**Product**
A three-axis stabilising gimbal that hangs under a survey drone. Developers bolt their own camera or sensor to it.

**Buyer and price**
- Sold by a specialist maker through drone dealers, 1,500 a year.
- Works cost at most USD 400, for a dealer price near USD 900.
- Buyers balance it themselves in the field with one hand key, for payloads of 120 to 450 g.

**Payload**
- Up to 450 g and 75 mm wide, swinging within 50 mm of the pitch axis. Its centre of mass lies within 5 mm of that axis.
- Supply of 17 V at 2.5 A, and Ethernet.

**Motion**
- Yaw ±270°, roll ±45°, pitch from 25° up to 100° down.
- 90°/s, reached in 0.2 s.
- Residual shake within ±0.02°.
- 50,000 end-to-end sweeps of each axis. No cable may show outside.

**Size, mass and loads**
- At most 340 g without payload.
- Level and without payload: within 150 mm wide, 165 mm deep and 165 mm high.
- Survives a 5 g landing: 22 N downwards at the payload.

**Environment**
- IP44 with a payload fitted and the gimbal in its socket; -20 to 50 °C.

**Aircraft socket (fixed)**
- Takes a ring 30.6 mm across with three lugs, 35 mm over the lugs and 1.8 mm thick. Their undersides lie 4.3 mm below the connector face.
- Lugs span -127 to -53°, 18 to 50° and 130 to 162° from the connector's long axis.
- They lock by a 60° turn. The connector can't turn. The aircraft's latch holds the lock.
- Two locating pins, which need 3 mm holes 22.8 mm apart, across the connector.
- Connector with 2 x 30 contacts at 0.635 mm pitch.
- 17 V and 60 W in all, payload included; peaks of 8 A for one second.

# The design

**What the payload asks of each axis**

Landing gives 0.45 kg x 5 x 9.81 = 22 N. A payload 5 mm off its axis needs 0.45 x 9.81 x 0.005 = 0.022 N m, held for as long as it flies. Reaching 90°/s in 0.2 s means 8 rad/s². With estimated inertias, the lasting offset, a 2 mm error in setting the balance of roll and yaw, acceleration and cable drag add up to:

| Axis | Needed, N m |
|---|---|
| Pitch | 0.03 |
| Roll | 0.045 |
| Yaw | 0.035 |

**Decisions**

1. **One arm behind the payload, one motor beside it.** A yaw arm drops behind the payload to the roll motor, which carries a U-shaped yoke. The pitch motor sits at one tip and a small idler bearing at the other.
   - A plate on the pitch motor alone would save an arm, but its bearings are 6.9 mm apart and the payload's centre is 57.8 mm away: 22 x (57.8 + 6.9) / 6.9 = 206 N. With the idler, 22 x 48.1 / 105.9 = 10 N falls there, and some 3 N from the plate's own mass.
   - A second pitch motor would fill 147 of the 150 mm of width and add 7.9 + 5.2 + 6.7 = 20 g of stator, windings and magnets, though one motor gives twice the torque that pitch needs.

2. **Direct drive, because of the 0.02°.** Gear play of 0.05 mm at 15 mm radius is already 0.19°. Each axis has a frameless outer-rotor motor, 26.5 mm across the stator, rated 0.06 N m and 0.14 N m at stall. That covers the table. The magnet cups of yaw and roll are also the clamps for the next arm, and the pitch cup is part of the payload plate, so no separate couplings add mass.

3. **Roll gets the long bearing span.** Yoke and payload overhang it. With bearings 15.4 mm apart and the payload 91.7 mm ahead of the front one, the payload gives 22 x 107.1 / 15.4 = 153 N; with the yoke's own mass I estimate 190 N, against a static rating near 310 N. The short span used elsewhere would give over 340 N from the payload alone. So roll has MF148 bearings, and yaw and pitch share MF128 bearings, shafts, spacers and motors, which helps cost.

4. **A lock that turns round a still connector.** Turning the whole head would shear the contacts. A fixed core carries connector, pin holes and face plate. The stainless lug ring turns on it, driven by a knurled collar through two dogs. The yaw motor's upper part and its driver board sit inside the collar, which keeps the height to 146 mm.

5. **Yaw turns nearly twice round, so its cable is a coil.** Twisting loose wires by 270° over the 16.3 mm yaw shaft would put 4.71 rad / 16.3 mm x 0.02 mm x 45,000 MPa = 260 MPa of shear in each 0.04 mm strand; I allow about 140. A slip ring would add rubbing contacts in the Ethernet path for endless turning that nobody asked for. A four-leaf flat flex is therefore coiled between a spool and a 15.4 mm bore, with 6.5 turns at yaw 0. The stops at ±330° use 5.6 to 7.4 turns, inside an estimated 5.1 to 8.1.
   - A fixed pin alone would stop yaw within one turn, so the rotor's lug pushes a loose ring round to the pin.

6. **Loose wires through roll and pitch.** These turn 150° in all, so fine wires can twist. Gripped in mid-range, pitch gives 1.31 / 11.8 x 0.02 x 45,000 = 100 MPa and roll, over 19.5 mm, 60 MPa. The bundles have PTFE tape and no jacket, and the tape is left off in the shaft bores.

7. **Hollow arms closed by covers.** Both arms are 19.2 mm wide and carry the harness inside. An open channel twists easily. With its inner cover bonded on in epoxy, the yaw arm's upright is about fifty times stiffer in torsion. The rooms widen under the ledges that carry the covers. A die couldn't draw those undercuts without slides, and two such dies are hard to repay at 1,500 a year, so the arms are milled from 6061-T6.

8. **Balance by two slides.** Each arm slides 24 mm in its clamp, held by four M2 screws, with a 1 mm scale. A key on the cap runs in a grooved cover and stops the slide at both ends. With the yoke at its slide's end, the pitch drum's corner reaches 77.7 mm from the roll axis and the yaw clamp hangs at 76.5. Roll therefore stops at 62° on that side and 92° on the other.

9. **Water kept out without drag.** Turning gaps have overlapping lips. Rubber seals the socket and payload faces, covers lie in sealant, and films close the cable slots after balancing. Roll and pitch drums have 0.8 mm drains, so damp can reach the boards. These are to be coated with acrylic lacquer, which the model doesn't have yet, their sockets and motor-pin holes masked; the pins' joints are to be brushed with it after soldering.

**Making it at 1,500 a year**

- Carriers, clamp cups, collar, core and frame: 6061 bar, turned, then milled. Running faces that must be concentric are cut in one chucking.
- Arms, caps and payload plate: milled from plate, with inside corners that suit a cutter.
- Arm, idler and roll covers: 1 mm 5052 sheet, laser-cut; the first two are bent.
- Slide and pitch covers: moulded in PBT-GF30, as a groove or hood can't be had from flat 1 mm sheet. One slide cover serves both arms.
- Shafts and spacers: turned in 303 stainless. Nuts: turned in brass.
- Seals and grommets: moulded silicone. Films: die-cut PET.
- Bought: motors, bearings, wave washers, magnets, connectors, harness, pins, standoffs and 42 screws.

**Assembly and service**

1. Bond the arm cover in. Build each motor on the bench: shaft, magnets, bearings, spacer, washer, nut, encoder magnet, driver board.
2. Bond splice and spool in the yaw shaft, fit the frame over the coil, let it out to 6.5 turns and close it with the grip plate.
3. Fit collar, seal, lug ring, core with head board, and face plate.
4. Thread the cables through the yaw arm and clamp it. Add the roll motor, yoke and pitch motor.
5. Click the drives' crimps into their housings, set the arm and yoke grommets with roll in mid-range and close the covers.
6. Fit the control board, click in its crimps and set its grommet with pitch in mid-range. Add lid and gasket; calibrate.

For service, sealant is cut and screwed covers lifted. The arm cover stays. Bearings are bonded, so a worn motor is changed as a unit, and a new harness means stripping the chain.

**Check against the brief**

- Payload envelope: met. There are 82.8 mm between plate and yoke. At the slide's end a 75 mm payload's corner passes 74.8 mm from the roll axis, 1.7 mm clear of the yaw clamp.
- Payload of 450 g: to be tested; the estimated torques lie below the rated 0.06 N m, and balance is estimated to reach from 95 to 450 g. One 1.5 mm hex key fits all eight clamp screws: met.
- Ranges: met; yaw ±320°, roll -90 to +60°, pitch -120 to +30°.
- Speed: 90°/s by design; speed and 0.2 s to be tested.
- Shake: to be tested. The weak spot is the yaw arm: at an estimated 0.03 mm/N with about 0.65 kg moving, its first mode is near 36 Hz. Its answer to the drone's vibration must be worked out before release; above 0.02° the arm must be stiffened.
- 50,000 sweeps: to be tested. The flex's estimate at its slack stop is only about 75,000; should it fall short, the leaves need thinner copper.
- No cable outside: met; all five run inside head, shafts, covered arms and payload plate.
- Mass: missed. The estimate is 57 + 120 + 137 + 54 = 368 g, 28 g over; I kept the metal in the arms for stiffness. Before release the yoke, payload plate and clamps must lose those 28 g and the mass of any step-up converter, yet still balance 450 g and pass the landing and shake tests.
- Size: met; 125 x 149 x 146 mm, and at most 137 wide and 156 deep at the slides' ends, films and tabs included.
- Landing: roll bearings 190 N of 310 by estimate; the whole load path is to be tested. The idler bears its share only through a sleeve that the user screws to the payload, which isn't drawn yet. An equal sideways blow would put 22 x 102.3 / 6.9 = 326 N on a yaw bearing and isn't covered. This stays open: the buyer must say whether landings bring such blows, and yaw would then need a longer bearing span.
- IP44 and -20 to 50 °C: to be tested.
- Supply: power not yet held to 60 W, voltage missed. At 2.5 A an estimated 0.5 V is lost in flex and wires, so the payload gets about 16.5 V. Before release the buyer must accept 16.5 V, or the control board needs a step-up converter, which adds mass, heat and cost. Payload 42.5 W, three motors at rated torque 3 x 0.73² x 10 = 16 W, electronics 0.5 W, together 59 W before losses in bridges and regulators. The torques in the table take about 6 W in place of the 16, which leaves room for those losses. Peaks are 2.6 + 3 x 1.7 = 7.7 A. A converter of 90% efficiency would draw 42.5 / (0.9 x 16.5) = 2.9 A in place of 2.5 and lift them to 8.1 A, over the aircraft's 8 A. As modelled, the controller only keeps the lasting sum under 4 A, 68 W at 17 V. Before release it must be set to hold that sum to 3.5 A, 59.5 W, and the peaks to 8 A, by cutting the motors' current. Beside 2.6 A for payload and control board, that would leave the motors 0.9 A or 15 W, against the 6 W above; with a converter it would be 0.5 A or 8.5 W. The model still has the 28 g of excess mass, and has no step-up converter.
- Ethernet: wired through; data quality to be tested.
- Aircraft socket: met by dimensions; ring 30.6 mm, lugs 35 mm across, 1.8 mm thick, with undersides 4.3 mm below the face and at the given angles, 60° turn, 3 mm pin holes 22.8 mm apart, 2 x 30 contacts at 0.635 mm.
- Cost: not costed; parts and labour must be priced against the USD 400 before release. Shared motor pieces, sheet covers and the absence of casting dies serve it.

design.py (build123d, millimetres) builds the pieces and their assembly, and ends with product, the parts list, where each made piece names the folder of its shop programs. Its other words: bodies: what moves as one, the first standing still; joins: how the copies of a body hold; joints: a tree, each at 0 in the pose drawn; holds_by: the pair that keeps a setting, or hand, or load; stops: copies that meet at the end of a range; followers: pushed along until they touch; cables: drawn only; order: each copy with the way it comes from, and how far; show: about six seconds of the product at work; stands: false if it is held, hung or bolted down; mounted: what a wall, door or bench holds; pushed: stays until it is moved on; part_of: the larger machine; yearly: how many are made in a year; spec: the ratings, loads, sizes and flows of such a product; drives: what moves each axis; tools: tool points with their payload. Part 1 of 3:

FILE: design.py
"""Three-axis payload gimbal (): bayonet head, yaw arm, yoke and payload plate on three direct-drive motors."""

from collections import namedtuple
from math import cos, degrees, radians, sin, tan

from build123d import *


# ---- Axes. The yaw and roll axes cross at the gimbal's origin; y points to the rear.
YAW_FLOOR = 93  # z of the yaw rotor's floor
ROLL_FLOOR = 75.5  # y from which the roll motor's heights count
PITCH_FLOOR = -45.4  # x of the pitch rotor's floor
PITCH_Y = -22.6  # the pitch axis, ahead of the yaw axis
HEAD_TURN = 52  # the head's connector slot, from +x
LOCK_TURN = 60  # the collar turns the bayonet's lugs so far, from open to locked
PITCH_POSE = -2
YAW_RANGE, ROLL_RANGE, PITCH_RANGE = (-320, 320), (-90, 60), (-120, 30)
YAW_STOP, ROLL_STOPS, PITCH_STOPS = 330, (-92, 62), (-132, 42)  # hard stops
DRUM_D = 36.8
EDGE = 0.4  # broken outer edges
LEAD_IN, BORE_LEAD_IN = 0.3, 0.2
SEAM_EDGE = 0.15  # broken edges either side of a seam

# ---- Motors. Heights run along each axis from the rotor's floor; only the roll rotor's floor lies lower, by its nose.
Motor = namedtuple("Motor", "nose stack stator_bore coil bearing_d bearing_w")  # coil: inner and outer radius, and width
SHORT = Motor(nose=0, stack=5, stator_bore=14, coil=(8.5, 12, 4.3), bearing_d=12, bearing_w=3.5)  # yaw and pitch
LONG = Motor(nose=9, stack=6, stator_bore=16, coil=(9.4, 12.2, 4.8), bearing_d=14, bearing_w=4)  # roll; yoke and payload overhang its bearings
STATOR_D, STATOR_TOP, TEETH = 26.5, 7, 12
RING_D, RING_OVERHANG, FLUX_T, MAGNET_T, POLES = 31, 0.2, 1.2, 0.8, 14
MAGNET_SPAN = 0.7  # of a pole's pitch
BEARING_BORE, FLANGE_W, FLANGE_T = 8, 0.8, 0.8  # MF128ZZ and MF148ZZ
WASHER_W, WASHER_T, WASHER_FREE, WASHER_FITTED = 1.7, 0.2, 0.8, 0.5  # wave washer
BOND_GAP = 0.02  # for retaining compound: heat would loosen a press fit that these thin rings bear
HUB_D, HUB_TOP, HUB_FOOT = 9.2, 0.6, -1.5  # the hub touches the inner ring only
CUP_D, RING_SEAT_D, SKIRT_D, SKIRT_TOP = 29.6, RING_D + 0.06, 32.8, STATOR_TOP + RING_OVERHANG
DRUM_BORE, BACK_BORE = 33.4, 33.5  # either side of the lugs
DRAIN_D, DRAIN_Z = 0.8, 5.5  # under the roll and pitch drums, outside the rotor's skirt
SHAFT_BORE, SHAFT_HEAD_D, SHAFT_HEAD_T, SHAFT_END = 5.6, 12, 0.8, 14
SHAFT_HEAD_SEAT, SHAFT_PILOT_D, JOURNAL_D = SHAFT_HEAD_D + 1, 7.97, 7.99
SHAFT_PITCH, THREAD_CREST_D = 0.5, 7.96  # M8 x 0.5-6g, which the bearings pass over
NUT_Z, NUT_H, NUT_SEAT, NUT_D, NUT_SLOT_W, NUT_SLOT_DEPTH = 11, 3, 0.8, 12, 1.5, 0.6
SENSE_D, SENSE_BORE, SENSE_T = 14, 10, 2  # encoder magnet
CARRIER_D, CARRIER_STEP_D, CARRIER_STEP, CARRIER_FACE, CARRIER_WEB, CARRIER_TOP = DRUM_BORE - 0.05, 24.7, 8.7, 9.6, 11, 12.6
CARRIER_WELL, WELL_W, STATOR_SHOULDER = NUT_Z - FLANGE_T - WASHER_FITTED, 2, 1
LUG_R, LUG_W, LUG_TOP, LUG_FILLET = 14.4, 4.8, 14.7, 2.1  # lugs in each drum carry the motor
LUG_ANGLES = (90, 210, 335)  # uneven, so that a motor fits one way only
BOARD_SCREW_R, BOARD_SCREW_ANGLES, POST_D = 13.6, (115, 305), 4.4
PIN_D, PIN_L, PIN_ANGLE, PIN_HOLE_D = 1.5, 5, 228, 1.55  # stop pin
PIN_R, YAW_PIN_R = 15.4, 14.5  # the yaw rotor's lug passes outside its pin
STOP_TOP, YAW_LUG_ARC = 9.1, 14
PIN_HALF_ARC, YAW_PIN_HALF_ARC = (degrees(PIN_D / 2 / r) for r in (PIN_R, YAW_PIN_R))  # half of the angle that a pin takes up
STOP_RING_BORE, STOP_RING_D, STOP_RING_TAB_D, STOP_RING_T = CARRIER_STEP_D + 0.2, 27.1, 32.6, 1.5
STOP_SEAT_D, STOP_SEAT_BORE, STOP_SEAT_T = STATOR_D - 0.1, 24.7, 0.8  # the stop ring keeps end play over the seat's bond line
STOP_TAB_ARC = 360 - YAW_STOP - YAW_LUG_ARC / 2 - YAW_PIN_HALF_ARC
LEAD_R, LEAD_ANGLE, LEAD_SLOT = 10.7, 60, (5.4, 1.6)  # the stator's terminal block keys it in this slot
LEAD_D, LEAD_PITCH, LEAD_HOLE_D, LEAD_TOP = 0.5, 1.6, 0.8, 14.2  # its three pins
BOARD_T, DRIVER_GAP, DRIVER_HOLE_D = 1, 0.45, 15
INLET = (-2, -9.7)  # the driver board's socket, which faces the cable's way in
BRIDGE_R, BRIDGE_ANGLE, THERMAL_PAD = 12.2, 18, (7, 6)  # the bridge chip, and the pad under it

# ---- Screw holes, ISO 273 fine for M2 and medium for M1.6
M2, M2_CLEAR, M2_BORE = 2, 2.2, 4.2
M16, M16_CLEAR, M16_PITCH, M16_L = 1.6, 1.8, 0.35, 3
FLAT_HEAD_D = 2.4  # JIS B1111 no. 0 countersunk M1.6
SINK_D = FLAT_HEAD_D + 0.1
STANDOFF_AF, STANDOFF_L, SHORT_STANDOFF_L = 3, 5, 3

# ---- Head. Heights from the yaw rotor's floor; x lies along the connector slot.
# Frame, core, plate and socket stand still in the aircraft's socket; the collar turns the bayonet ring round them.
COLLAR_D, COLLAR_BORE, COLLAR_FOOT, FLANGE_D, FLANGE_FOOT, FLANGE_TOP = 35.3, 33.6, 5, 40.4, 19, 22
KNURL_D, KNURL_DEPTH, KNURL_BANDS = 35.9, 0.27, ((6.7, 11.3), (11.7, 16.5))
KNURL_GROOVES, KNURL_LEAD, KNURL_ROOT_W, KNURL_VEE = 72, 195, 0.6, 120  # 30 degree helix; root and vee are taken along the axis
RIM_BORE, SEAL_FLOOR, SEAL_T, SEAL_BEAD_R, SEAL_LIP_H = 37.4, 21.1, 0.6, 16.9, 2.6
SEAL_SQUEEZE = 0.4  # the bayonet ring's shoulder presses on the seal's lip
FRAME_D, FRAME_ROOF, FRAME_TOP, FRAME_SCREW_SEAT = 33.3, 16.4, 20, 17.9
FRAME_PILOT_D, FRAME_PILOT_H = 32.1, 1.2
FRAME_WINDOW_R, FRAME_WINDOW_ARC, FRAME_WINDOW_W = 10.4, (-38, 15), 2.4
NECK_D, NECK_BORE, NECK_FOOT, RING_END = 29, 27, FRAME_TOP + 0.1, 18.6  # the bayonet ring's neck runs on the core
DOG_ANGLES, DOG_W, DOG_RELIEF, DOG_PLAY = (120, 270), 4, 1.6, 0.05  # two dogs of the collar drive the ring
LOCK_STOP_ANGLE, LOCK_STOP_ARC, LOCK_TOOTH_W, LOCK_GROOVE_W, LOCK_GROOVE_FLOOR = -2, 12, 0.9, 1.5, RING_END - 0.2  # the ring's tooth runs in a groove of the frame
BAYONET_D, BAYONET_BORE, BAYONET_TOP = 30.6, 29.3, 28.8  # mates with the aircraft's gimbal socket (DGC 2.0)
BAYONET_LUG_D, BAYONET_LUG_FOOT, BAYONET_LUG_T = 35, 24.5, 1.8
BAYONET_LUGS = ((-127, -53), (18, 50), (130, 162))  # the wide lug keys the fit
RAMP_ARC, RAMP_RISE = 12, 0.3  # leads each lug onto the socket's ledge
FACE_D, FACE_T, SLOT = 29, 1, (23.2, 7.4)
CORE_TOP, CORE_SHOULDER, CORE_FOOT, CORE_LEG_D, CORE_GAP = BAYONET_TOP - FACE_T, 24.2, 19.5, NECK_BORE - 0.08, 16.2
CORE_WINDOWS = ((23.6, 7.8), (14.4, 14.4))  # for the socket, and for the parts beside it
CORE_SCREWS, CORE_SCREW_SEAT = ((5.6, 10), (-6.3, 9.8), (-4.4, -10.4), (6.3, -9.8)), 24.8  # uneven, so that the core fits one way only
LOCATOR_R, LOCATOR_D, LOCATOR_DEPTH = 11.4, 3, 3
FACE_SCREW_R, FACE_SCREW_ANGLES = 12.9, (104, 284)
FACE_TAP_DEPTH = 3.2
HEAD_BOARD_D, HEAD_BOARD_W = 26.4, 15.8
HEAD_BOARD_SCREWS = ((9.2, 5.4), (-9.2, 5.4), (9.2, -5.4))  # three, so that the board fits one way only
HEAD_PLUGS = {"flex": (-3.3, 0), "yaw": (4.2, -5.5)}  # under the board
GRIP_ENDS, GRIP_W, GRIP_T, GRIP_SCREWS = (-12.4, 8.2), 15.8, 1, ((-9.3, 2.8), (-9.3, -2.8))  # the plate over the flex's coil
GRIP_FOOT, GRIP_PLAY, GRIP_NOTCH_X = CORE_FOOT - 0.3, 0.15, 6.1  # its recess in the frame, and its notch for the flex's tail
SOCKET, SOCKET_MOUTH, SOCKET_DEPTH, SOCKET_PAIRS, SOCKET_PITCH = (22.8, 7), (20.6, 2.4), 3.4, 30, 0.635

# ---- Both arms are one bar width; they are hollow, and closed by inset covers.
BAR_W = 19.2
POCKET_W, POCKET_R, FLOOR_T = 14, 3.1, 1.2
UNDERCUT_W, UNDERCUT_R, UNDERCUT_REACH, LEDGE_T = 16.6, 6.1, 2.9, 1  # the rooms widen under the ledges that the covers lie on
REBATE_W, REBATE_R, REBATE_DEPTH = 17.4, 2.1, 1.1
COVER_T, COVER_GAP = 1, 0.1  # a cover's bed of adhesive lifts it flush
GATE_FLAT, GATE_NOTCH_W = 0.3, 3  # sinks the gate's scar on a cover's rim
COVER_W, COVER_R = REBATE_W - 2 * COVER_GAP, REBATE_R - COVER_GAP
LAND = (COVER_W - POCKET_W) / 2  # by which a cover laps its ledge
SLIDE_COVER_L, GROOVE_L, GROOVE_W, GROOVE_DEPTH, KEY_L, KEY_H = 66, 46, 3, 0.8, 22, 0.7
SLIDE = (GROOVE_L - KEY_L) / 2  # each way from the middle
CABLE_SLOT = (2 * SLIDE + 7, 6.4)
TICK_PITCH, TICK_DEPTH, TICK_LENGTHS = 1, 0.18, (3, 1.9, 0.9)  # at each 10, 5 and 1 mm

# ---- Clamps
CAP_T, CAP_FLOOR_T, CLAMP_GAP, CLAMP_L, CHANNEL_W = 7.4, 1.5, 0.15, 30, BAR_W + 0.1  # the gap limits how far a cap bends
CAP_SCREWS, CAP_SCREW_SINK = (17, 26.4), 3.6
CAP_GROOVES, CAP_GROOVE_PITCH, CAP_GROOVE_W, CAP_GROOVE_DEPTH = 9, 2.2, 1, 0.4
CAP_FLAT_W, YAW_CAP_SLOPE = 21, 1.4  # the yaw cap's ears slope up from its flat
CAP_TAP_DEPTH = 5.6
CHANNEL_RELIEF, YAW_SADDLE_TOP, ROLL_SADDLE_TOP = 0.8, 4.4, -1
FILM_W, FILM_T, FILM_R, FILM_RELIEF = 11, 0.25, 0.5, (11.4, 0.3)
FILM_HOLE_D = SHAFT_BORE + 2 * EDGE  # as wide as the shaft's mouth, so that its cut edge keeps off the harness
YAW_FILM, ROLL_FILM = (-47.5, 58), (-59, 61.5)
TAB_L, TAB_W, TAB_T, TAB_LAP = 6.5, 4.6, 0.2, 1.2

# ---- Yaw arm, in the gimbal's frame
BEAM_TOP, BEAM_FOOT, NOSE, NOSE_R = 90.2, 78, -30, 3
ARM_FRONT, ARM_BACK, ARM_SLOPE = 82, 95.2, 49
OUTER_KNEE, INNER_KNEE, KNEE_R = 60.4, 54.4, 3.1
OUTER_HIP = BEAM_TOP - (ARM_BACK - OUTER_KNEE) * tan(radians(ARM_SLOPE))
INNER_HIP, HIP_R = BEAM_FOOT - (ARM_FRONT - INNER_KNEE) * tan(radians(ARM_SLOPE)), 8
SLOPE_L = (ARM_FRONT - INNER_KNEE) / cos(radians(ARM_SLOPE))
SLOPE_T = (OUTER_KNEE - INNER_KNEE) * sin(radians(ARM_SLOPE)) + (BEAM_TOP - BEAM_FOOT) * cos(radians(ARM_SLOPE))
ROLL_MOUTH, NECK_BLEND, NECK_FILLET, NECK_TOP = 74.8, 8, 2, 22
ARM_COVER_FOOT, ARM_PANEL, ARM_PANEL_FOOT, ARM_PANEL_DEPTH = 25.4, (14, 15), 27.4, 0.2
BEAM_SLIDE_Y = 5  # middle of the beam's slide cover
SLIDE_COVER_START = BEAM_SLIDE_Y - SLIDE_COVER_L / 2
ARM_COVER_START = SLIDE_COVER_START + SLIDE_COVER_L + 2 * COVER_GAP
BEAM_SCALE, BEAM_SCALE_Z = (-20.7, 60), 86.9  # start and length
ROLL_COVER_TOP, REAR_POCKET_W, REAR_POCKET_DEPTH, DRUM_REBATE_D = 36, 13, 7, 35.8

# ---- Yoke, in the gimbal's frame
YOKE_OUT, YOKE_IN, BAR_FRONT, BAR_BACK = 61.5, 51.4, 54.1, 63.5
BAR_MIDDLE = (BAR_FRONT + BAR_BACK) / 2
CORNER_ANGLE, OUTER_CORNER_Y, INNER_CORNER_Y, CORNER_R = 38, 48.5, 44.2, 4.1
OUTER_CORNER_X = YOKE_OUT - (BAR_BACK - OUTER_CORNER_Y) / tan(radians(CORNER_ANGLE))
INNER_CORNER_X = YOKE_IN - (BAR_FRONT - INNER_CORNER_Y) / tan(radians(CORNER_ANGLE))
CORNER_L = (BAR_BACK - OUTER_CORNER_Y) / sin(radians(CORNER_ANGLE))
CORNER_T = (YOKE_OUT - YOKE_IN) * sin(radians(CORNER_ANGLE)) + (OUTER_CORNER_Y - INNER_CORNER_Y) * cos(radians(CORNER_ANGLE))
CORNER_COVER_L = CORNER_L - 1.6
BEND_RELIEF, BEND_RELIEF_L = 0.35, 4.2  # the ledges give way to the inside of each side cover's bend
PITCH_MOUTH, PITCH_END, PITCH_BLEND = -46.5, -63.5, 3.1
EYE_D, EYE_BLEND, IDLER_HOLE_D = 21.8, 6, 7.5
IDLER_BORE, IDLER_D, IDLER_W, IDLER_WAY_D = 6, 12, 4, 10.4  # MR126-2RS
IDLER_SEAT_D, IDLER_SINK = IDLER_D + BOND_GAP, 0.3  # the bearing lies clear of the cover and its sealant
IDLER_DEPTH = REBATE_DEPTH + IDLER_SINK + IDLER_W
TUNNEL, TUNNEL_Y, TUNNEL_END = (5.2, 8.4), 57.8, 33.9  # joins the crossbar's room to the driven side's, under both their ledges
HOOD_END, HOOD_RUNOUT, HOOD_ROOM_W = 18.5, 66, 14.4  # the pitch cover slopes from the drum's end down to the arm; from the pitch axis
HOOD_START, COVER_BOSS_D = 14.4, 4  # its cheeks close the gap in the drum's wall
BAR_SCALE, BAR_SCALE_Y = (-35, 70), 62.6

# ---- Harness
HARNESS_D, BRANCH_D, HARNESS_R, BRANCH_R = 2.2, 1.3, 6.6, 4.1  # the payload's bundle and each drive's, over their tape, and their bends
POWER_WIRE_D, SIGNAL_WIRE_D, STRAND_D = 0.55, 0.4, 0.04  # AWG 28 and AWG 32 over their insulation, as the DF52 crimp takes them, and their strands
PLUG_MOUTH, PLUG_Z = 1.5, 0.9  # where the wires leave a DF52 socket, from its middle and from its board
HEAD_LANES = {"harness": (0, -1), "roll": (-1, 1.1), "pitch": (1, 1.1)}  # where they leave the yaw shaft
ARM_LANES, ARM_LANE_Y = {"harness": 1.2, "roll": -4.2, "pitch": -1.7}, ARM_BACK - 2.5
YOKE_LANE, YOKE_LANE_Y, HARNESS_Y, BRANCH_Y = 2, 58.2, 60, 57.8  # each side of the crossbar's middle; in the tunnel; in the slack loop
ARM_GROMMET_Z, ARM_GROMMET_L, YOKE_GROMMET_X, YOKE_GROMMET_L, GROMMET_GRIP = 22.4, 3, -34.4, 5, 0.15
BUSH_HOLE_D, BUSH_L, BUSH_FLANGE_D, BUSH_FLANGE_T = 5.6, 1.8, 7.2, 0.7  # the grommet at the harness's end

# ---- Yaw flex: the harness crosses the yaw joint as a flat cable, coiled like a clock spring
FLEX_LEAVES, LEAF_T, FLEX_W, FLEX_TAIL_W = 4, 0.08, 4, 3.2  # a tail stands square off each end of the coil
FLEX_T, FLEX_R, FLEX_TURNS = FLEX_LEAVES * LEAF_T, 1.1, 6.5  # all leaves together; its fixed bends; its turns at yaw 0
FLEX_PLUG_W, FLEX_PLUG_H = 5, 1.5  # Molex SlimStack 54722 and 55560, mated
COIL_D, COIL_FLAT = 15.4, 7.5  # the frame's bore and the spool's flange; the bore's flat, from the axis
SPOOL_D, SPOOL_FLAT, SPOOL_CORNER_R = SHAFT_BORE - 0.05, 1.8, 0.9  # hub and spigot
SPOOL_FLANGE_T, SPOOL_SPIGOT_L, SPOOL_SLIT_W = 0.8, 4, 1.5
SPLICE_D, SPLICE_L, SPLICE_FOOT = SHAFT_BORE - 0.2, 8, -0.5

# ---- Payload plate. Depths from the pitch rotor's floor toward the payload.
PLATE_W, PLATE_R, PLATE_BACK, PLATE_SEAM, LID_T = 47.2, 7, -0.8, 8.5, 5.5
PLATE_ROOM, PLATE_FLOOR, PLATE_POST = (44.6, 47.8), 1.2, 3.4  # a square cut by a circle
LID_LIP, LIP_PLAY, LID_ROOM, LID_FACE_T = 1, 0.05, (42.6, 45.8), 2
LID_SCREW, LID_SCREW_SINK, LID_TAP_DEPTH = (20.8, 15.8), 2.6, 6.6
PAYLOAD_HOLES, PAYLOAD_SINK = 38, 3  # four M2 screws hold the payload, from behind
GASKET_OUT, GASKET_IN, GASKET_GROOVE, GASKET_PROUD = (42.2, 47), (38.4, 43.2), 0.8, 0.3
GASKET_PLAY, GASKET_CROWN = 0.32, 0.55  # room to bulge on each side; radius of its crown
WINDOW, WINDOW_Y, WINDOW_R = (26.4, 20), -7.7, 2.1
CONTROL_BOARD, CONTROL_SCREWS, CONTROL_SOCKET_Y = (43, 46.2), 29.6, 17.5
PAYLOAD_SOCKET, PAYLOAD_SOCKET_Y, PAYLOAD_PAIRS = (13.4, 5.4, 4.7), -8.6, 10  # two rows at 1 mm pitch
DATA_SOCKET, DATA_SOCKET_Y, DATA_CLIP_L = (22, 3.6, 3.4), -15.6, 3.6

# Faces that carry a cover: x runs along the bar, z points out of it.
BEAM_FACE = Plane((0, 0, BEAM_FOOT), (0, 1, 0), (0, 0, -1))
SLOPE_FACE = Plane((0, INNER_KNEE, BEAM_FOOT), (0, cos(radians(ARM_SLOPE)), -sin(radians(ARM_SLOPE))), (0, -sin(radians(ARM_SLOPE)), -cos(radians(ARM_SLOPE))))
UPRIGHT_FACE = Plane((0, ARM_FRONT, 0), (0, 0, 1), (0, -1, 0))
REAR_FACE = Plane((0, ARM_BACK, 0), (0, 0, 1), (0, 1, 0))
BAR_FACE = Plane((0, BAR_FRONT, 0), (1, 0, 0), (0, -1, 0))
SIDE_FACE = {s: Plane((s * YOKE_OUT, PITCH_Y, 0), (0, 1, 0), (s, 0, 0)) for s in (-1, 1)}
CORNER_FACE = {s: Plane((s * YOKE_OUT, OUTER_CORNER_Y, 0), (-s * cos(radians(CORNER_ANGLE)), sin(radians(CORNER_ANGLE)), 0), (s * sin(radians(CORNER_ANGLE)), cos(radians(CORNER_ANGLE)), 0)) for s in (-1, 1)}
SIDE_L = OUTER_CORNER_Y - PITCH_Y

# Each motor's frame: z runs from the rotor into the drum; for roll and pitch, -y runs toward the arm that brings the harness.
YAW_MOTOR = Plane((0, 0, YAW_FLOOR)).rotated((0, 0, HEAD_TURN))
ROLL_MOTOR = Plane((0, ROLL_FLOOR, 0), (1, 0, 0), (0, 1, 0))
PITCH_MOTOR = Plane((PITCH_FLOOR, PITCH_Y, 0), (0, 0, -1), (-1, 0, 0))

# Rooms and rebates: face, from and to along it, width, corner radius, depth. Rooms
ARM_POCKETS = {
    "beam rebate": (BEAM_FACE, SLIDE_COVER_START - COVER_GAP, INNER_KNEE + 2.5, REBATE_W, REBATE_R, REBATE_DEPTH),
    "beam room": (BEAM_FACE, SLIDE_COVER_START + LAND, SLIDE_COVER_START + SLIDE_COVER_L - LAND, POCKET_W, POCKET_R, BEAM_TOP - BEAM_FOOT - FLOOR_T),
    "knee room": (BEAM_FACE, ARM_COVER_START + LAND, INNER_KNEE + 5.2, POCKET_W, POCKET_R, BEAM_TOP - BEAM_FOOT - FLOOR_T),
    "slope rebate": (SLOPE_FACE, -2.5, SLOPE_L + 2.5, REBATE_W, REBATE_R, REBATE_DEPTH),
    "slope room": (SLOPE_FACE, -3.4, SLOPE_L + 5, POCKET_W, POCKET_R, SLOPE_T - FLOOR_T),
    "upright rebate": (UPRIGHT_FACE, ARM_COVER_FOOT - COVER_GAP, INNER_HIP + 2.5, REBATE_W, REBATE_R, REBATE_DEPTH),
    "upright room": (UPRIGHT_FACE, ARM_COVER_FOOT + LAND, INNER_HIP + 2.8, POCKET_W, POCKET_R, ARM_BACK - ARM_FRONT - FLOOR_T - COVER_T),
}
SIDES = {"pitch": -1, "idler": 1}
YOKE_POCKETS = {
    "bar rebate": (BAR_FACE, -SLIDE_COVER_L / 2 - COVER_GAP, SLIDE_COVER_L / 2 + COVER_GAP, REBATE_W, REBATE_R, REBATE_DEPTH),
    "bar room": (BAR_FACE, LAND - SLIDE_COVER_L / 2, SLIDE_COVER_L / 2 - LAND, POCKET_W, POCKET_R, BAR_BACK - BAR_FRONT - FLOOR_T),
    "pitch side room": (SIDE_FACE[-1], DRUM_D / 2 + 0.2, SIDE_L + 3, POCKET_W, POCKET_R, YOKE_OUT - YOKE_IN - FLOOR_T),
    "idler side room": (SIDE_FACE[1], IDLER_D / 2 + 2.5, SIDE_L + 3, POCKET_W, POCKET_R, YOKE_OUT - YOKE_IN - FLOOR_T),
    **{f"{name} side relief": (SIDE_FACE[s], SIDE_L - BEND_RELIEF_L, SIDE_L + 4, REBATE_W, REBATE_R, REBATE_DEPTH + BEND_RELIEF) for name, s in SIDES.items()},
    **{f"{name} corner relief": (CORNER_FACE[s], -4, BEND_RELIEF_L, REBATE_W, REBATE_R, REBATE_DEPTH + BEND_RELIEF) for name, s in SIDES.items()},
    **{f"{name} corner rebate": (CORNER_FACE[s], -4, CORNER_COVER_L + COVER_GAP, REBATE_W, REBATE_R, REBATE_DEPTH) for name, s in SIDES.items()},
    **{f"{name} corner room": (CORNER_FACE[s], -2, CORNER_COVER_L - LAND, POCKET_W, POCKET_R, CORNER_T - FLOOR_T) for name, s in SIDES.items()},
}
# How far each room's undercut runs on past its two ends. Those of beam and knee meet under the bridge that carries the ends of two covers
UNDERCUTS = {"beam room": (1, UNDERCUT_REACH), "knee room": (UNDERCUT_REACH, 0), "slope room": (0, 0), "upright room": (0, 0),
             "bar room": (UNDERCUT_REACH, UNDERCUT_REACH), "pitch side room": (-3, -3), "idler side room": (0, -3)}

UP = (Align.CENTER, Align.CENTER, Align.MIN)
DOWN = (Align.CENTER, Align.CENTER, Align.MAX)


# ---------------------------------------------------------------- sketches


def polar(r, angle):
    return r * cos(radians(angle)), r * sin(radians(angle))


def level(z):
    return Plane.XY.offset(z)


def corners(sketch, *points):
    """The sketch's corners that lie nearest to the points."""
    return [sketch.vertices().sort_by_distance((*p, 0))[0] for p in points]


def half_section(points):
    """Half of a turned piece, from (radius, height) points."""
    with BuildSketch(Plane.XZ) as section:
        Polygon(*points, align=None)
    return section.sketch


def disc(d, bore=0, at=((0, 0),)):
    with BuildSketch() as sketch:
        with Locations(*at):
            Circle(d / 2)
            if bore:
                Circle(bore / 2, mode=Mode.SUBTRACT)
    return sketch.sketch


def strip(start, end, width, r=0):
    """A rectangle along x, with round corners if r is given."""
    with BuildSketch() as sketch:
        with Locations(((start + end) / 2, 0)):
            Rectangle(end - start, width)
        if r:
            fillet(sketch.vertices(), r)
    return sketch.sketch


def arcs(d, bore, spans):
    """Parts of a ring, each between two angles."""
    with BuildSketch() as sketch:
        for first, last in spans:
            Polygon((0, 0), *[polar(d, first + (last - first) * k / 4) for k in range(5)], align=None)
        Circle(d / 2, mode=Mode.INTERSECT)
        Circle(bore / 2, mode=Mode.SUBTRACT)
    return sketch.sketch


def keyhole(d, width, length, blend, end_r=0):
    """A circle that blends into a bar along +x."""
    with BuildSketch() as sketch:
        Circle(d / 2)
        Rectangle(length, width, align=(Align.MIN, Align.CENTER))
        fillet([v for v in sketch.vertices() if 0 < v.X < d / 2 and abs(abs(v.Y) - width / 2) < 0.01], blend)
        if end_r:
            fillet(sketch.vertices().group_by(Axis.X)[-1], end_r)
    return sketch.sketch


def cut_square(size, r=2.1, less=0):
    """A square whose corners a circle cuts off; size is (width, diameter)."""
    with BuildSketch() as sketch:
        Rectangle(size[0] - 2 * less, size[0] - 2 * less)
        Circle(size[1] / 2 - less, mode=Mode.INTERSECT)
        fillet([v for v in sketch.vertices() if v.Y], r - less)
    return sketch.sketch


def square_points(width):
    return [(x * width / 2, y * width / 2) for x, y in ((1, 1), (-1, 1), (-1, -1), (1, -1))]


def pinwheel(x, y):
    return [(x, y), (-y, x), (-x, -y), (y, -x)]


def radial_slots(width):
    """Slots that come in from outside to each lug's screw."""
    with BuildSketch() as sketch:
        for angle in LUG_ANGLES:
            with Locations(polar(LUG_R + 4, angle)):
                SlotCenterToCenter(8, width, rotation=angle)
    return sketch.sketch


def between_lugs():
    """A drum's bore where its three lugs stand in it."""
    with BuildSketch() as sketch:
        Circle(DRUM_BORE / 2)
        add(radial_slots(LUG_W), mode=Mode.SUBTRACT)
        offset(amount=-LUG_FILLET)
        offset(amount=LUG_FILLET)
    return sketch.sketch


def smoothed(outline, r):
    """A pocket as a cutter of that radius leaves it."""
    return offset(offset(outline, -r), r)


def round_slot(r, first, last, width):
    """A slot with round ends, along an arc about the axis."""
    with BuildSketch() as sketch:
        SlotArc(Edge.make_circle(r, start_angle=first, end_angle=last), width)
    return sketch.sketch


def undercut(pockets, name):
    _, start, end, *_ = pockets[name]
    before, after = UNDERCUTS[name]
    return strip(start - before, end + after, UNDERCUT_W, UNDERCUT_R)


def hollows(pockets):
    """All that is milled out of an arm's bars."""
    with BuildPart() as cut:
        for name, (face, start, end, width, r, depth) in pockets.items():
            extrude(face.offset(1) * strip(start, end, width, r), -depth - 1)
            if name in UNDERCUTS:
                extrude(face.offset(-depth) * undercut(pockets, name), depth - REBATE_DEPTH - LEDGE_T)
    return cut.part


def tick_marks(length):
    """Place and length of each tick of a scale."""
    return [(k * TICK_PITCH, TICK_LENGTHS[(k % 10 > 0) + (k % 5 > 0)]) for k in range(round(length / TICK_PITCH) + 1)]


def ticks(length):
    """V grooves under z = 0, spaced along x and running toward -y."""
    grooves = []
    for x, long in tick_marks(length):
        with BuildPart() as groove:
            with BuildSketch(Plane.XZ):
                Polygon((x - TICK_DEPTH, 0), (x, -TICK_DEPTH), (x + TICK_DEPTH, 0), align=None)
            extrude(amount=long)
        grooves.append(groove.part)
    return Compound(grooves)


LUG_POINTS = [polar(LUG_R, a) for a in LUG_ANGLES]
BOARD_SCREW_POINTS = [polar(BOARD_SCREW_R, a) for a in BOARD_SCREW_ANGLES]
PIN_POINT, YAW_PIN_POINT = (polar(r, PIN_ANGLE) for r in (PIN_R, YAW_PIN_R))
LEAD_POINTS = [tuple(Vector(polar(LEAD_R, LEAD_ANGLE)) + polar(k * LEAD_PITCH, LEAD_ANGLE - 90))[:2] for k in (-1, 0, 1)]
CAP_SCREW_POINTS = [(x * CAP_SCREWS[0] / 2, y * CAP_SCREWS[1] / 2) for x, y in square_points(2)]
FACE_SCREW_POINTS = [polar(FACE_SCREW_R, a) for a in FACE_SCREW_ANGLES]
LOCATOR_POINTS = [(0, LOCATOR_R), (0, -LOCATOR_R)]


# ---------------------------------------------------------------- the motors' pieces


def carrier_profile(motor):
    seat, boss, end = (motor.bearing_d + BOND_GAP) / 2, motor.stator_bore / 2 - BOND_GAP, HUB_TOP + FLANGE_T - motor.nose
    shoulder, well = motor.stator_bore / 2 + STATOR_SHOULDER, motor.bearing_d / 2 + WELL_W
    return [
        (seat + BORE_LEAD_IN, end), (boss - LEAD_IN, end), (boss, end + LEAD_IN), (boss, STATOR_TOP), (shoulder, STATOR_TOP), (shoulder, CARRIER_STEP),
        (CARRIER_STEP_D / 2, CARRIER_STEP), (CARRIER_STEP_D / 2, CARRIER_FACE), (CARRIER_D / 2, CARRIER_FACE), (CARRIER_D / 2, CARRIER_TOP - LEAD_IN), (CARRIER_D / 2 - LEAD_IN, CARRIER_TOP),
        (well, CARRIER_TOP), (well, CARRIER_WELL), (seat + BORE_LEAD_IN, CARRIER_WELL), (seat, CARRIER_WELL - BORE_LEAD_IN), (seat, end + BORE_LEAD_IN),
    ]


def carrier_posts(pin=PIN_POINT):
    """Three posts on the carrier's back, each round two holes and out to the rim."""
    with BuildSketch() as sketch:
        for a, b in ((LUG_POINTS[0], BOARD_SCREW_POINTS[0]), (LUG_POINTS[1], pin), (LUG_POINTS[2], BOARD_SCREW_POINTS[1])):
            add(offset(Polygon(a, b, Vector(b) * 1.12, Vector(a) * 1.12, align=None, mode=Mode.PRIVATE), POST_D / 2, mode=Mode.PRIVATE))
    return sketch.sketch


def yaw_posts():
    """Their outsides are the pilot of the head frame's legs."""
    return carrier_posts(YAW_PIN_POINT) & disc(FRAME_PILOT_D - 0.05)


def lead_slot(less=0):
    with BuildSketch() as sketch:
        with Locations(polar(LEAD_R, LEAD_ANGLE)):
            SlotOverall(*(size - 2 * less for size in LEAD_SLOT), rotation=LEAD_ANGLE + 90)
    return sketch.sketch


def stator_carrier(motor, posts, pin):
    """Holds the stator, both bearings, the stop pin and the driver board, which covers the pin's flush end"""
    with BuildPart() as carrier:
        revolve(half_section(carrier_profile(motor)), Axis.Z)
        extrude(level(CARRIER_WEB) * (disc(CARRIER_D + 1) - posts), CARRIER_TOP - CARRIER_WEB, mode=Mode.SUBTRACT)
        for holes in (disc(M2, at=LUG_POINTS), disc(M16, at=BOARD_SCREW_POINTS), disc(PIN_HOLE_D, at=[pin]), lead_slot()):
            extrude(holes, CARRIER_TOP, mode=Mode.SUBTRACT)
    return carrier.part


def make_yaw_stator_carrier():
    return stator_carrier(SHORT, yaw_posts(), YAW_PIN_POINT)


def make_roll_stator_carrier():
    return stator_carrier(LONG, carrier_posts(), PIN_POINT)


def make_pitch_stator_carrier():
    return stator_carrier(SHORT, carrier_posts(), PIN_POINT)


SHAFT_RELIEF = (NUT_Z - 0.6, NUT_Z + 0.4, 7.3)  # from, to, diameter


def shaft_profile(motor):
    hub, head = HUB_TOP - motor.nose, HUB_FOOT - motor.nose
    foot, bore = head - SHAFT_HEAD_T, SHAFT_BORE / 2
    return [
        (bore + EDGE, SHAFT_END), (THREAD_CREST_D / 2 - EDGE, SHAFT_END), (THREAD_CREST_D / 2, SHAFT_END - EDGE), (THREAD_CREST_D / 2, SHAFT_RELIEF[1]),
        (SHAFT_RELIEF[2] / 2, SHAFT_RELIEF[1]), (SHAFT_RELIEF[2] / 2, SHAFT_RELIEF[0]), (JOURNAL_D / 2, SHAFT_RELIEF[0]), (JOURNAL_D / 2, hub),
        (SHAFT_PILOT_D / 2, hub - LEAD_IN), (SHAFT_PILOT_D / 2, head), (SHAFT_HEAD_D / 2, head), (SHAFT_HEAD_D / 2, foot),
        (bore + EDGE, foot), (bore, foot + EDGE), (bore, SHAFT_END - EDGE),
    ]


def make_hollow_shaft(motor=SHORT):
    """Bonded in the rotor's hub; the nut draws its head against the hub, which holds it square. The harness runs through it"""
    with BuildPart() as shaft:
        revolve(half_section(shaft_profile(motor)), Axis.Z)
    return shaft.part


def make_roll_hollow_shaft():
    return make_hollow_shaft(LONG)


SPACER_D, SPACER_BORE = 9.8, BEARING_BORE + 0.05


def spacer_length(motor):
    return NUT_Z - HUB_TOP + motor.nose - 2 * motor.bearing_w


def make_bearing_spacer(motor=SHORT):
    """Passes the nut's force from one inner ring to the other; the wave washer takes up its tolerance"""
    with BuildPart() as spacer:
        extrude(disc(SPACER_D, SPACER_BORE), spacer_length(motor))
        chamfer(spacer.edges().filter_by(GeomType.CIRCLE).group_by(SortBy.RADIUS)[0], BORE_LEAD_IN)
    return spacer.part


def make_roll_bearing_spacer():
    return make_bearing_spacer(LONG)


def make_wave_washer(motor):
    """Lifts the upper bearing's flange with about 10 N, which is the preload; the retaining compound then sets. Drawn at its free height"""
    wave = (WASHER_FREE - WASHER_T) / 2
    bore = motor.bearing_d / 2 + 0.1
    rims = [Edge.make_spline([(*polar(r, a), wave + wave * cos(radians(3 * a))) for a in range(0, 360, 10)], periodic=True) for r in (bore, bore + WASHER_W)]
    with BuildPart() as washer:
        extrude(Face.make_surface_from_curves(*rims), WASHER_T, dir=(0, 0, 1))
    return washer.part


NUT_PROFILE = [
    (BEARING_BORE / 2, 0), (HUB_D / 2, 0), (HUB_D / 2, LEAD_IN), (NUT_D / 2, LEAD_IN), (NUT_D / 2, NUT_SEAT), (SENSE_BORE / 2 - 0.03, NUT_SEAT),
    (SENSE_BORE / 2 - 0.03, NUT_H - LEAD_IN), (SENSE_BORE / 2 - 0.03 - LEAD_IN, NUT_H), (BEARING_BORE / 2, NUT_H),
]


def make_preload_nut():
    """M8 x 0.5, drawn to 1 N m on thread lock; clamps the inner rings and carries the encoder magnet"""
    with BuildPart() as nut:
        revolve(half_section(NUT_PROFILE), Axis.Z)
        with Locations((0, 0, NUT_H)):
            Box(NUT_D, NUT_SLOT_W, NUT_SLOT_DEPTH, align=DOWN, mode=Mode.SUBTRACT)
    return nut.part


def stop_ring_outline():
    return disc(STOP_RING_D, STOP_RING_BORE) + arcs(STOP_RING_TAB_D, STOP_RING_BORE + 1, [(-STOP_TAB_ARC / 2, STOP_TAB_ARC / 2)])


def make_yaw_stop_ring():
    """Runs on the carrier's step, between its seat and the carrier's face. The rotor's lug takes it round to the pin, so that yaw stops after nearly two turns"""
    with BuildPart() as ring:
        extrude(stop_ring_outline(), STOP_RING_T)
    return ring.part


def make_stop_ring_seat():
    """Bonded on the stator's tooth tips; holds the stop ring clear of magnets and windings"""
    with BuildPart() as seat:
        extrude(disc(STOP_SEAT_D, STOP_SEAT_BORE), STOP_SEAT_T)
    return seat.part


def driver_outline():
    with BuildSketch() as sketch:
        add(between_lugs())
        offset(amount=-DRIVER_GAP)
        Circle(DRIVER_HOLE_D / 2, mode=Mode.SUBTRACT)
    return sketch.sketch


def make_driver_board():
    """Three-phase bridge with current sensing, its controller, a thermistor and the two Hall sensors of the encoder"""
    with BuildPart() as board:
        extrude(driver_outline() - disc(M16_CLEAR, at=BOARD_SCREW_POINTS) - disc(LEAD_HOLE_D, at=LEAD_POINTS), BOARD_T)
    return board.part


def make_thermal_pad():
    """Leads the bridge's heat into the carrier; squeezed from 2 mm"""
    with BuildPart() as pad:
        Box(*THERMAL_PAD, CARRIER_TOP - CARRIER_WEB, align=UP)
    return pad.part


TOOTH_W, SHOE_T, YOKE_RING_T, SLOT_MOUTH, END_TURNS = 2, 0.8, 1.3, 1.6, 1.4  # stator


def make_stator_stack(motor):
    with BuildPart() as stack:
        with BuildSketch(level(STATOR_TOP)):
            add(disc(STATOR_D, STATOR_D - 2 * SHOE_T))
            with PolarLocations(STATOR_D / 2, TEETH, start_angle=180 / TEETH):
                Rectangle(4 * SHOE_T, SLOT_MOUTH, mode=Mode.SUBTRACT)
            add(disc(motor.stator_bore + 2 * YOKE_RING_T, motor.stator_bore))
            with PolarLocations((STATOR_D + motor.stator_bore) / 4, TEETH):
                Rectangle((STATOR_D - motor.stator_bore) / 2 - SHOE_T, TOOTH_W)
        extrude(amount=-motor.stack)
    return stack.part


def make_stator_windings(motor):
    """Twelve coils, and the three stiff pins that they end on; these are soldered in the driver board."""
    inner, outer, width = motor.coil
    with BuildPart() as coil:
        with BuildSketch(Plane.YZ.offset(inner)):
            with Locations((0, STATOR_TOP - motor.stack / 2)):
                RectangleRounded(width, motor.stack + 2 * END_TURNS, 1.3)
                Rectangle(TOOTH_W, motor.stack, mode=Mode.SUBTRACT)
        extrude(amount=outer - inner)
    with BuildPart() as windings:
        with PolarLocations(0, TEETH):
            add(coil.part)
        extrude(level(LEAD_TOP) * disc(LEAD_D, at=LEAD_POINTS), STATOR_TOP + END_TURNS / 2 - LEAD_TOP)
    return windings.part


def make_terminal_block():
    """Part of the wound stator: it carries the pins, keeps them off the carrier and keys the stator in the carrier's slot."""
    with BuildPart() as block:
        extrude(level(CARRIER_WEB) * (lead_slot(0.05) - disc(LEAD_D, at=LEAD_POINTS)), STATOR_TOP + END_TURNS - CARRIER_WEB)
    return block.part


def make_motor_rotor(motor):
    """Steel flux ring with fourteen magnets"""
    with BuildPart() as rotor:
        with BuildSketch(level(SKIRT_TOP)):
            add(disc(RING_D, RING_D - 2 * FLUX_T))
            add(arcs(RING_D - FLUX_T, RING_D - 2 * (FLUX_T + MAGNET_T), [(360 * k / POLES, 360 * (k + MAGNET_SPAN) / POLES) for k in range(POLES)]))
        extrude(amount=-motor.stack - 2 * RING_OVERHANG)
    return rotor.part


def make_bearing_inner(motor):
    with BuildPart() as ring:
        extrude(disc(HUB_D + 0.1, BEARING_BORE), motor.bearing_w)
    return ring.part


def make_bearing_outer(motor):
    """Outer ring with its flange on z = 0, balls and shields."""
    inner, outer, width = HUB_D / 2 + 0.07, motor.bearing_d / 2, motor.bearing_w
    shield, flange = outer - 0.6, outer + FLANGE_W
    with BuildPart() as ring:
        revolve(half_section([(inner, 0.25), (shield, 0.25), (shield, 0), (flange, 0), (flange, FLANGE_T), (outer, FLANGE_T),
                              (outer, width), (shield, width), (shield, width - 0.25), (inner, width - 0.25)]), Axis.Z)
    return ring.part


def make_idler_bearing():
    """Takes the sleeve that the user screws to the payload; both rings as one piece"""
    with BuildPart() as bearing:
        extrude(disc(IDLER_D, IDLER_BORE), IDLER_W)
        chamfer(bearing.edges().filter_by(GeomType.CIRCLE), 0.15)
    return bearing.part


def make_encoder_magnet():
    with BuildPart() as magnet:
        extrude(disc(SENSE_D, SENSE_BORE), SENSE_T)
    return magnet.part


def stop_arc(stops, turned=0):
    """The part of a rotor's rim that stands up to meet the stop pin."""
    return PIN_ANGLE - turned - stops[0] + PIN_HALF_ARC, PIN_ANGLE - turned - stops[1] - PIN_HALF_ARC + 360

YAW_LUG = (PIN_ANGLE + HEAD_TURN - 90 - YAW_LUG_ARC / 2, PIN_ANGLE + HEAD_TURN - 90 + YAW_LUG_ARC / 2)
ROLL_LUG, PITCH_LUG = stop_arc(ROLL_STOPS), stop_arc(PITCH_STOPS, 90)


def cup_profile(motor):
    """What is cut out of a rotor: the shaft's seat, the cup and the magnet ring's seat."""
    floor, ring = -motor.nose, STATOR_TOP - motor.stack - RING_OVERHANG
    hub = [(0, -8), (SHAFT_HEAD_SEAT / 2, -8), (SHAFT_HEAD_SEAT / 2, HUB_FOOT), (BEARING_BORE / 2 + LEAD_IN, HUB_FOOT), (BEARING_BORE / 2, HUB_FOOT + LEAD_IN),
           (BEARING_BORE / 2, HUB_TOP), (HUB_D / 2, HUB_TOP), (HUB_D / 2, 0), (CUP_D / 2, 0)]
    return [*((r, floor + z) for r, z in hub), (CUP_D / 2, ring), (RING_SEAT_D / 2, ring), (RING_SEAT_D / 2, 10), (0, 10)]


# ---------------------------------------------------------------- clamps

YAW_CHANNEL, ROLL_CHANNEL = BEAM_TOP - YAW_FLOOR, BAR_BACK - ROLL_FLOOR
YAW_SPLIT, ROLL_SPLIT = (face - CAP_FLOOR_T + CAP_T + CLAMP_GAP for face in (BEAM_FOOT - YAW_FLOOR, BAR_FRONT - ROLL_FLOOR))


def saddle_profile(split, top):
    return [(0, STOP_TOP), (SKIRT_D / 2, STOP_TOP), (SKIRT_D / 2, top), (DRUM_D / 2 - BORE_LEAD_IN, top), (DRUM_D / 2, top - BORE_LEAD_IN), (DRUM_D / 2, split), (0, split)]


def saddle(motor, split, channel, top, lug):
    """A rotor cup with a channel along x for the bar that it carries."""
    with BuildPart() as body:
        revolve(half_section(saddle_profile(split, top)), Axis.Z)
        revolve(half_section(cup_profile(motor)), Axis.Z, mode=Mode.SUBTRACT)
        extrude(level(SKIRT_TOP) * arcs(DRUM_D, CUP_D, [(lug[1], lug[0] + 360)]), STOP_TOP - SKIRT_TOP, mode=Mode.SUBTRACT)
        with Locations((0, 0, split)):
            Box(DRUM_D, CHANNEL_W, channel - split, align=UP, mode=Mode.SUBTRACT)
            Box(DRUM_D, FILM_RELIEF[0], channel - split + FILM_RELIEF[1], align=UP, mode=Mode.SUBTRACT)
            with GridLocations(CLAMP_L + 10, 0, 2, 1):
                Box(10, DRUM_D, channel - split + CHANNEL_RELIEF, align=UP, mode=Mode.SUBTRACT)
        extrude(level(split) * disc(M2, at=CAP_SCREW_POINTS), CAP_TAP_DEPTH, mode=Mode.SUBTRACT)
    return body.part


def make_yaw_saddle():
    return saddle(SHORT, YAW_SPLIT, YAW_CHANNEL, YAW_SADDLE_TOP, YAW_LUG)


def make_roll_saddle():
    return saddle(LONG, ROLL_SPLIT, ROLL_CHANNEL, ROLL_SADDLE_TOP, ROLL_LUG)


def cap_outline():
    return disc(DRUM_D) & strip(-CLAMP_L / 2, CLAMP_L / 2, DRUM_D + 1)


def cap_key():
    return strip(-KEY_L / 2, KEY_L / 2, GROOVE_W - 0.4, 0.9)


def clamp_cap(slope=0):
    """A ribbed cap; its key runs in the slide cover's groove. Its outer face lies on z = 0."""
    with BuildPart() as cap:
        extrude(cap_outline(), CAP_T)
        chamfer(cap.edges().group_by(Axis.Z)[0], LEAD_IN)
        with Locations((0, 0, CAP_FLOOR_T)):
            Box(DRUM_D, CHANNEL_W, CAP_T, align=UP, mode=Mode.SUBTRACT)
        extrude(level(CAP_FLOOR_T) * cap_key(), KEY_H)
        with GridLocations(0, CAP_GROOVE_PITCH, 1, CAP_GROOVES):
            Box(DRUM_D, CAP_GROOVE_W, CAP_GROOVE_DEPTH, align=UP, mode=Mode.SUBTRACT)
        extrude(disc(M2_CLEAR, at=CAP_SCREW_POINTS), CAP_T, mode=Mode.SUBTRACT)
        extrude(disc(M2_BORE, at=CAP_SCREW_POINTS), CAP_SCREW_SINK, mode=Mode.SUBTRACT)
        if slope:
            with BuildSketch(Plane.YZ):
                Polygon((CAP_FLAT_W / 2, 0), (DRUM_D - CAP_FLAT_W / 2, 0), (DRUM_D - CAP_FLAT_W / 2, 2 * slope), align=None)
                mirror(about=Plane.YZ)
            extrude(amount=CLAMP_L, both=True, mode=Mode.SUBTRACT)
    return cap.part


def make_yaw_cap():
    return clamp_cap(YAW_CAP_SLOPE)


def make_roll_cap():
    return clamp_cap()


def film_outline(ends):
    return strip(*ends, FILM_W, FILM_R) - disc(FILM_HOLE_D)


def make_yaw_film():
    """Keeps rain out of the cable slot wherever the beam is set; its loose end and tab lie straight"""
    with BuildPart() as film:
        extrude(film_outline(YAW_FILM), FILM_T)
    return film.part


def make_roll_film():
    """Covers the crossbar's cable slot in the same way."""
    with BuildPart() as film:
        extrude(film_outline(ROLL_FILM), FILM_T)
    return film.part


def tab_outline():
    return strip(0, TAB_L - TAB_W / 2, TAB_W) + disc(TAB_W, at=[(TAB_L - TAB_W / 2, 0)])


def make_pull_tab():
    with BuildPart() as tab:
        extrude(tab_outline(), TAB_T)
    return tab.part


# ---------------------------------------------------------------- head

FRAME_PROFILE = [
    (FRAME_D / 2, FRAME_TOP), (FRAME_D / 2, CARRIER_TOP - FRAME_PILOT_H), (FRAME_PILOT_D / 2 + BORE_LEAD_IN, CARRIER_TOP - FRAME_PILOT_H),
    (FRAME_PILOT_D / 2, CARRIER_TOP - FRAME_PILOT_H + BORE_LEAD_IN), (FRAME_PILOT_D / 2, CARRIER_TOP), (0, CARRIER_TOP),
    (0, CORE_FOOT), (CORE_LEG_D / 2 + 0.025, CORE_FOOT), (CORE_LEG_D / 2 + 0.025, FRAME_TOP),
]
NECK_R = (NECK_D + NECK_BORE) / 4


def frame_window():
    """Lets the yaw drive's cable and its plug through."""
    return round_slot(FRAME_WINDOW_R, *FRAME_WINDOW_ARC, FRAME_WINDOW_W)


def coil_bore():
    """The drum of the flex's coil, whose outer end is stuck on the flat."""
    return smoothed(disc(COIL_D) & strip(-COIL_D, COIL_FLAT, 2 * COIL_D), 1.6)


def grip_seat(play=GRIP_PLAY):
    with BuildSketch() as sketch:
        with Locations((sum(GRIP_ENDS) / 2, 0)):
            SlotOverall(GRIP_ENDS[1] - GRIP_ENDS[0] + 2 * play, GRIP_W + 2 * play)
    return sketch.sketch


def lock_tooth():
    return round_slot(NECK_R, LOCK_STOP_ANGLE - LOCK_STOP_ARC / 2, LOCK_STOP_ANGLE + LOCK_STOP_ARC / 2, LOCK_TOOTH_W)


def lock_groove():
    """Its ends stop the bayonet ring, open and locked."""
    half = LOCK_STOP_ARC / 2 - degrees((LOCK_GROOVE_W - LOCK_TOOTH_W) / 2 / NECK_R)
    return round_slot(NECK_R, LOCK_STOP_ANGLE - half, LOCK_STOP_ANGLE + LOCK_TURN + half, LOCK_GROOVE_W)


def make_head_frame():
    """Stands on the yaw motor's carrier, inside the collar; it houses the flex's coil and carries the bayonet's core"""
    with BuildPart() as frame:
        revolve(half_section(FRAME_PROFILE), Axis.Z)
        extrude(disc(FRAME_D + 1) - radial_slots(LUG_W), FRAME_ROOF, mode=Mode.SUBTRACT)
        for cut, floor in ((frame_window(), FRAME_ROOF), (disc(M2, at=CORE_SCREWS), FRAME_ROOF), (lock_groove(), LOCK_GROOVE_FLOOR),
                           (coil_bore(), FRAME_ROOF), (grip_seat(), GRIP_FOOT), (disc(M16, at=GRIP_SCREWS), FRAME_ROOF),
                           (radial_slots(M2_BORE), FRAME_SCREW_SEAT), (disc(M2_CLEAR, at=LUG_POINTS), CARRIER_TOP)):
            extrude(level(FRAME_TOP) * cut, floor - FRAME_TOP, mode=Mode.SUBTRACT)
    return frame.part


COLLAR_PROFILE = [
    (COLLAR_BORE / 2 + 0.2, COLLAR_FOOT), (COLLAR_D / 2 - 0.2, COLLAR_FOOT), (COLLAR_D / 2, COLLAR_FOOT + 0.2), (COLLAR_D / 2, FLANGE_FOOT),
    (FLANGE_D / 2 - LEAD_IN, FLANGE_FOOT), (FLANGE_D / 2, FLANGE_FOOT + LEAD_IN), (FLANGE_D / 2, FLANGE_TOP - LEAD_IN), (FLANGE_D / 2 - LEAD_IN, FLANGE_TOP),
    (RIM_BORE / 2, FLANGE_TOP), (RIM_BORE / 2, SEAL_FLOOR), (0, SEAL_FLOOR), (0, FRAME_TOP), (COLLAR_BORE / 2, FRAME_TOP), (COLLAR_BORE / 2, COLLAR_FOOT + 0.2),
]


def knurl_band(foot, top):
    """A ring of right-handed helical grooves."""
    root, mouth = (360 * (KNURL_ROOT_W / 2 + height * tan(radians(KNURL_VEE / 2))) / KNURL_LEAD for height in (0, 2 * KNURL_DEPTH))
    with BuildSketch() as section:
        add(disc(KNURL_D, COLLAR_BORE + 1))
        with PolarLocations(0, KNURL_GROOVES, 360 * foot / KNURL_LEAD):
            Polygon(*[polar(KNURL_D / 2 + way * KNURL_DEPTH, angle) for way, angle in ((-1, -root), (1, -mouth), (1, mouth), (-1, root))], align=None, mode=Mode.SUBTRACT)
    return Solid.extrude_linear_with_rotation((level(foot) * section.sketch).face(), (0, 0, foot), (0, 0, top - foot), 360 * (top - foot) / KNURL_LEAD)


def dogs(width):
    with BuildSketch() as sketch:
        for angle in DOG_ANGLES:
            add(Rot(0, 0, angle) * strip(NECK_BORE / 2 - 1, NECK_D / 2 + 1, width))
    return sketch.sketch


def collar_bore():
    """Takes the bayonet ring's neck. A relief on each side of each dog lets the cutter finish its flank."""
    with BuildSketch() as sketch:
        Circle(NECK_D / 2 + 0.03)
        for angle in DOG_ANGLES:
            for side in (-1, 1):
                with Locations(Rot(0, 0, angle) * Pos(NECK_R - 1, side * (DOG_W + DOG_RELIEF) / 2)):
                    SlotCenterToCenter(3, DOG_RELIEF)
        add(dogs(DOG_W) - disc(NECK_BORE + 0.2), mode=Mode.SUBTRACT)
    return sketch.sketch


def make_collar():
    """The knurled lock ring. It lies on the head frame, and turns the bayonet ring by two dogs."""
    with BuildPart() as collar:
        revolve(half_section(COLLAR_PROFILE), Axis.Z)
        extrude(level(FRAME_TOP) * collar_bore(), SEAL_FLOOR - FRAME_TOP, mode=Mode.SUBTRACT)
        add([knurl_band(*band) for band in KNURL_BANDS])
    return collar.part


BAYONET_SHOULDER, BAYONET_LUG_TOP, NOTCH_TOP = SEAL_FLOOR + SEAL_LIP_H - SEAL_SQUEEZE, BAYONET_LUG_FOOT + BAYONET_LUG_T, SEAL_FLOOR + 0.1
BAYONET_PROFILE = [
    (NECK_BORE / 2, NECK_FOOT), (NECK_BORE / 2, CORE_SHOULDER - BORE_LEAD_IN), (NECK_BORE / 2 + BORE_LEAD_IN, CORE_SHOULDER), (BAYONET_BORE / 2, CORE_SHOULDER), (BAYONET_BORE / 2, BAYONET_TOP),
    (BAYONET_D / 2 - LEAD_IN, BAYONET_TOP), (BAYONET_D / 2, BAYONET_TOP - LEAD_IN), (BAYONET_D / 2, BAYONET_SHOULDER), (NECK_D / 2, BAYONET_SHOULDER), (NECK_D / 2, NECK_FOOT),
]
LUG_PROFILE = [(BAYONET_D / 2, BAYONET_LUG_TOP), (BAYONET_LUG_D / 2 - LEAD_IN, BAYONET_LUG_TOP), (BAYONET_LUG_D / 2, BAYONET_LUG_TOP - LEAD_IN), (BAYONET_LUG_D / 2, BAYONET_LUG_FOOT), (BAYONET_D / 2, BAYONET_LUG_FOOT)]


def bayonet_outline():
    """The ring with its three lugs; round lug roots"""
    with BuildSketch() as sketch:
        Circle(BAYONET_D / 2)
        add(arcs(BAYONET_LUG_D, BAYONET_D - 2, BAYONET_LUGS))
        fillet(corners(sketch, *[polar(BAYONET_D / 2, a) for lug in BAYONET_LUGS for a in lug]), 1.05)
    return sketch.sketch


def make_bayonet_ring():
    """Turns on the greased core, whose head rests on its inner shoulder; the aircraft's latch holds it locked."""
    ramp_l = radians(RAMP_ARC) * (BAYONET_D + BAYONET_LUG_D) / 4
    with BuildPart() as ring:
        revolve(half_section(LUG_PROFILE), Axis.Z)
        extrude(bayonet_outline(), BAYONET_TOP, mode=Mode.INTERSECT)
        for _, end in BAYONET_LUGS:
            with BuildSketch(Plane((0, 0, BAYONET_LUG_FOOT), polar(1, end - RAMP_ARC / 2 + 90), polar(1, end - RAMP_ARC / 2))):
                Polygon((-ramp_l / 2, 0), (ramp_l, 0), (ramp_l, 1.5 * RAMP_RISE), align=None)
            extrude(amount=BAYONET_LUG_D, mode=Mode.SUBTRACT)
        revolve(half_section(BAYONET_PROFILE), Axis.Z)
        extrude(level(NECK_FOOT) * lock_tooth(), RING_END - NECK_FOOT)
        extrude(dogs(DOG_W + 2 * DOG_PLAY), NOTCH_TOP, mode=Mode.SUBTRACT)
    return ring.part


CORE_PROFILE = [
    (0, CORE_FOOT), (CORE_LEG_D / 2 - BORE_LEAD_IN, CORE_FOOT), (CORE_LEG_D / 2, CORE_FOOT + BORE_LEAD_IN), (CORE_LEG_D / 2, CORE_SHOULDER), (FACE_D / 2, CORE_SHOULDER), (FACE_D / 2, CORE_TOP), (0, CORE_TOP),
]


def core_window():
    with BuildSketch() as sketch:
        for size, r in zip(CORE_WINDOWS, (1.05, 2.1)):
            RectangleRounded(*size, r)
    return sketch.sketch
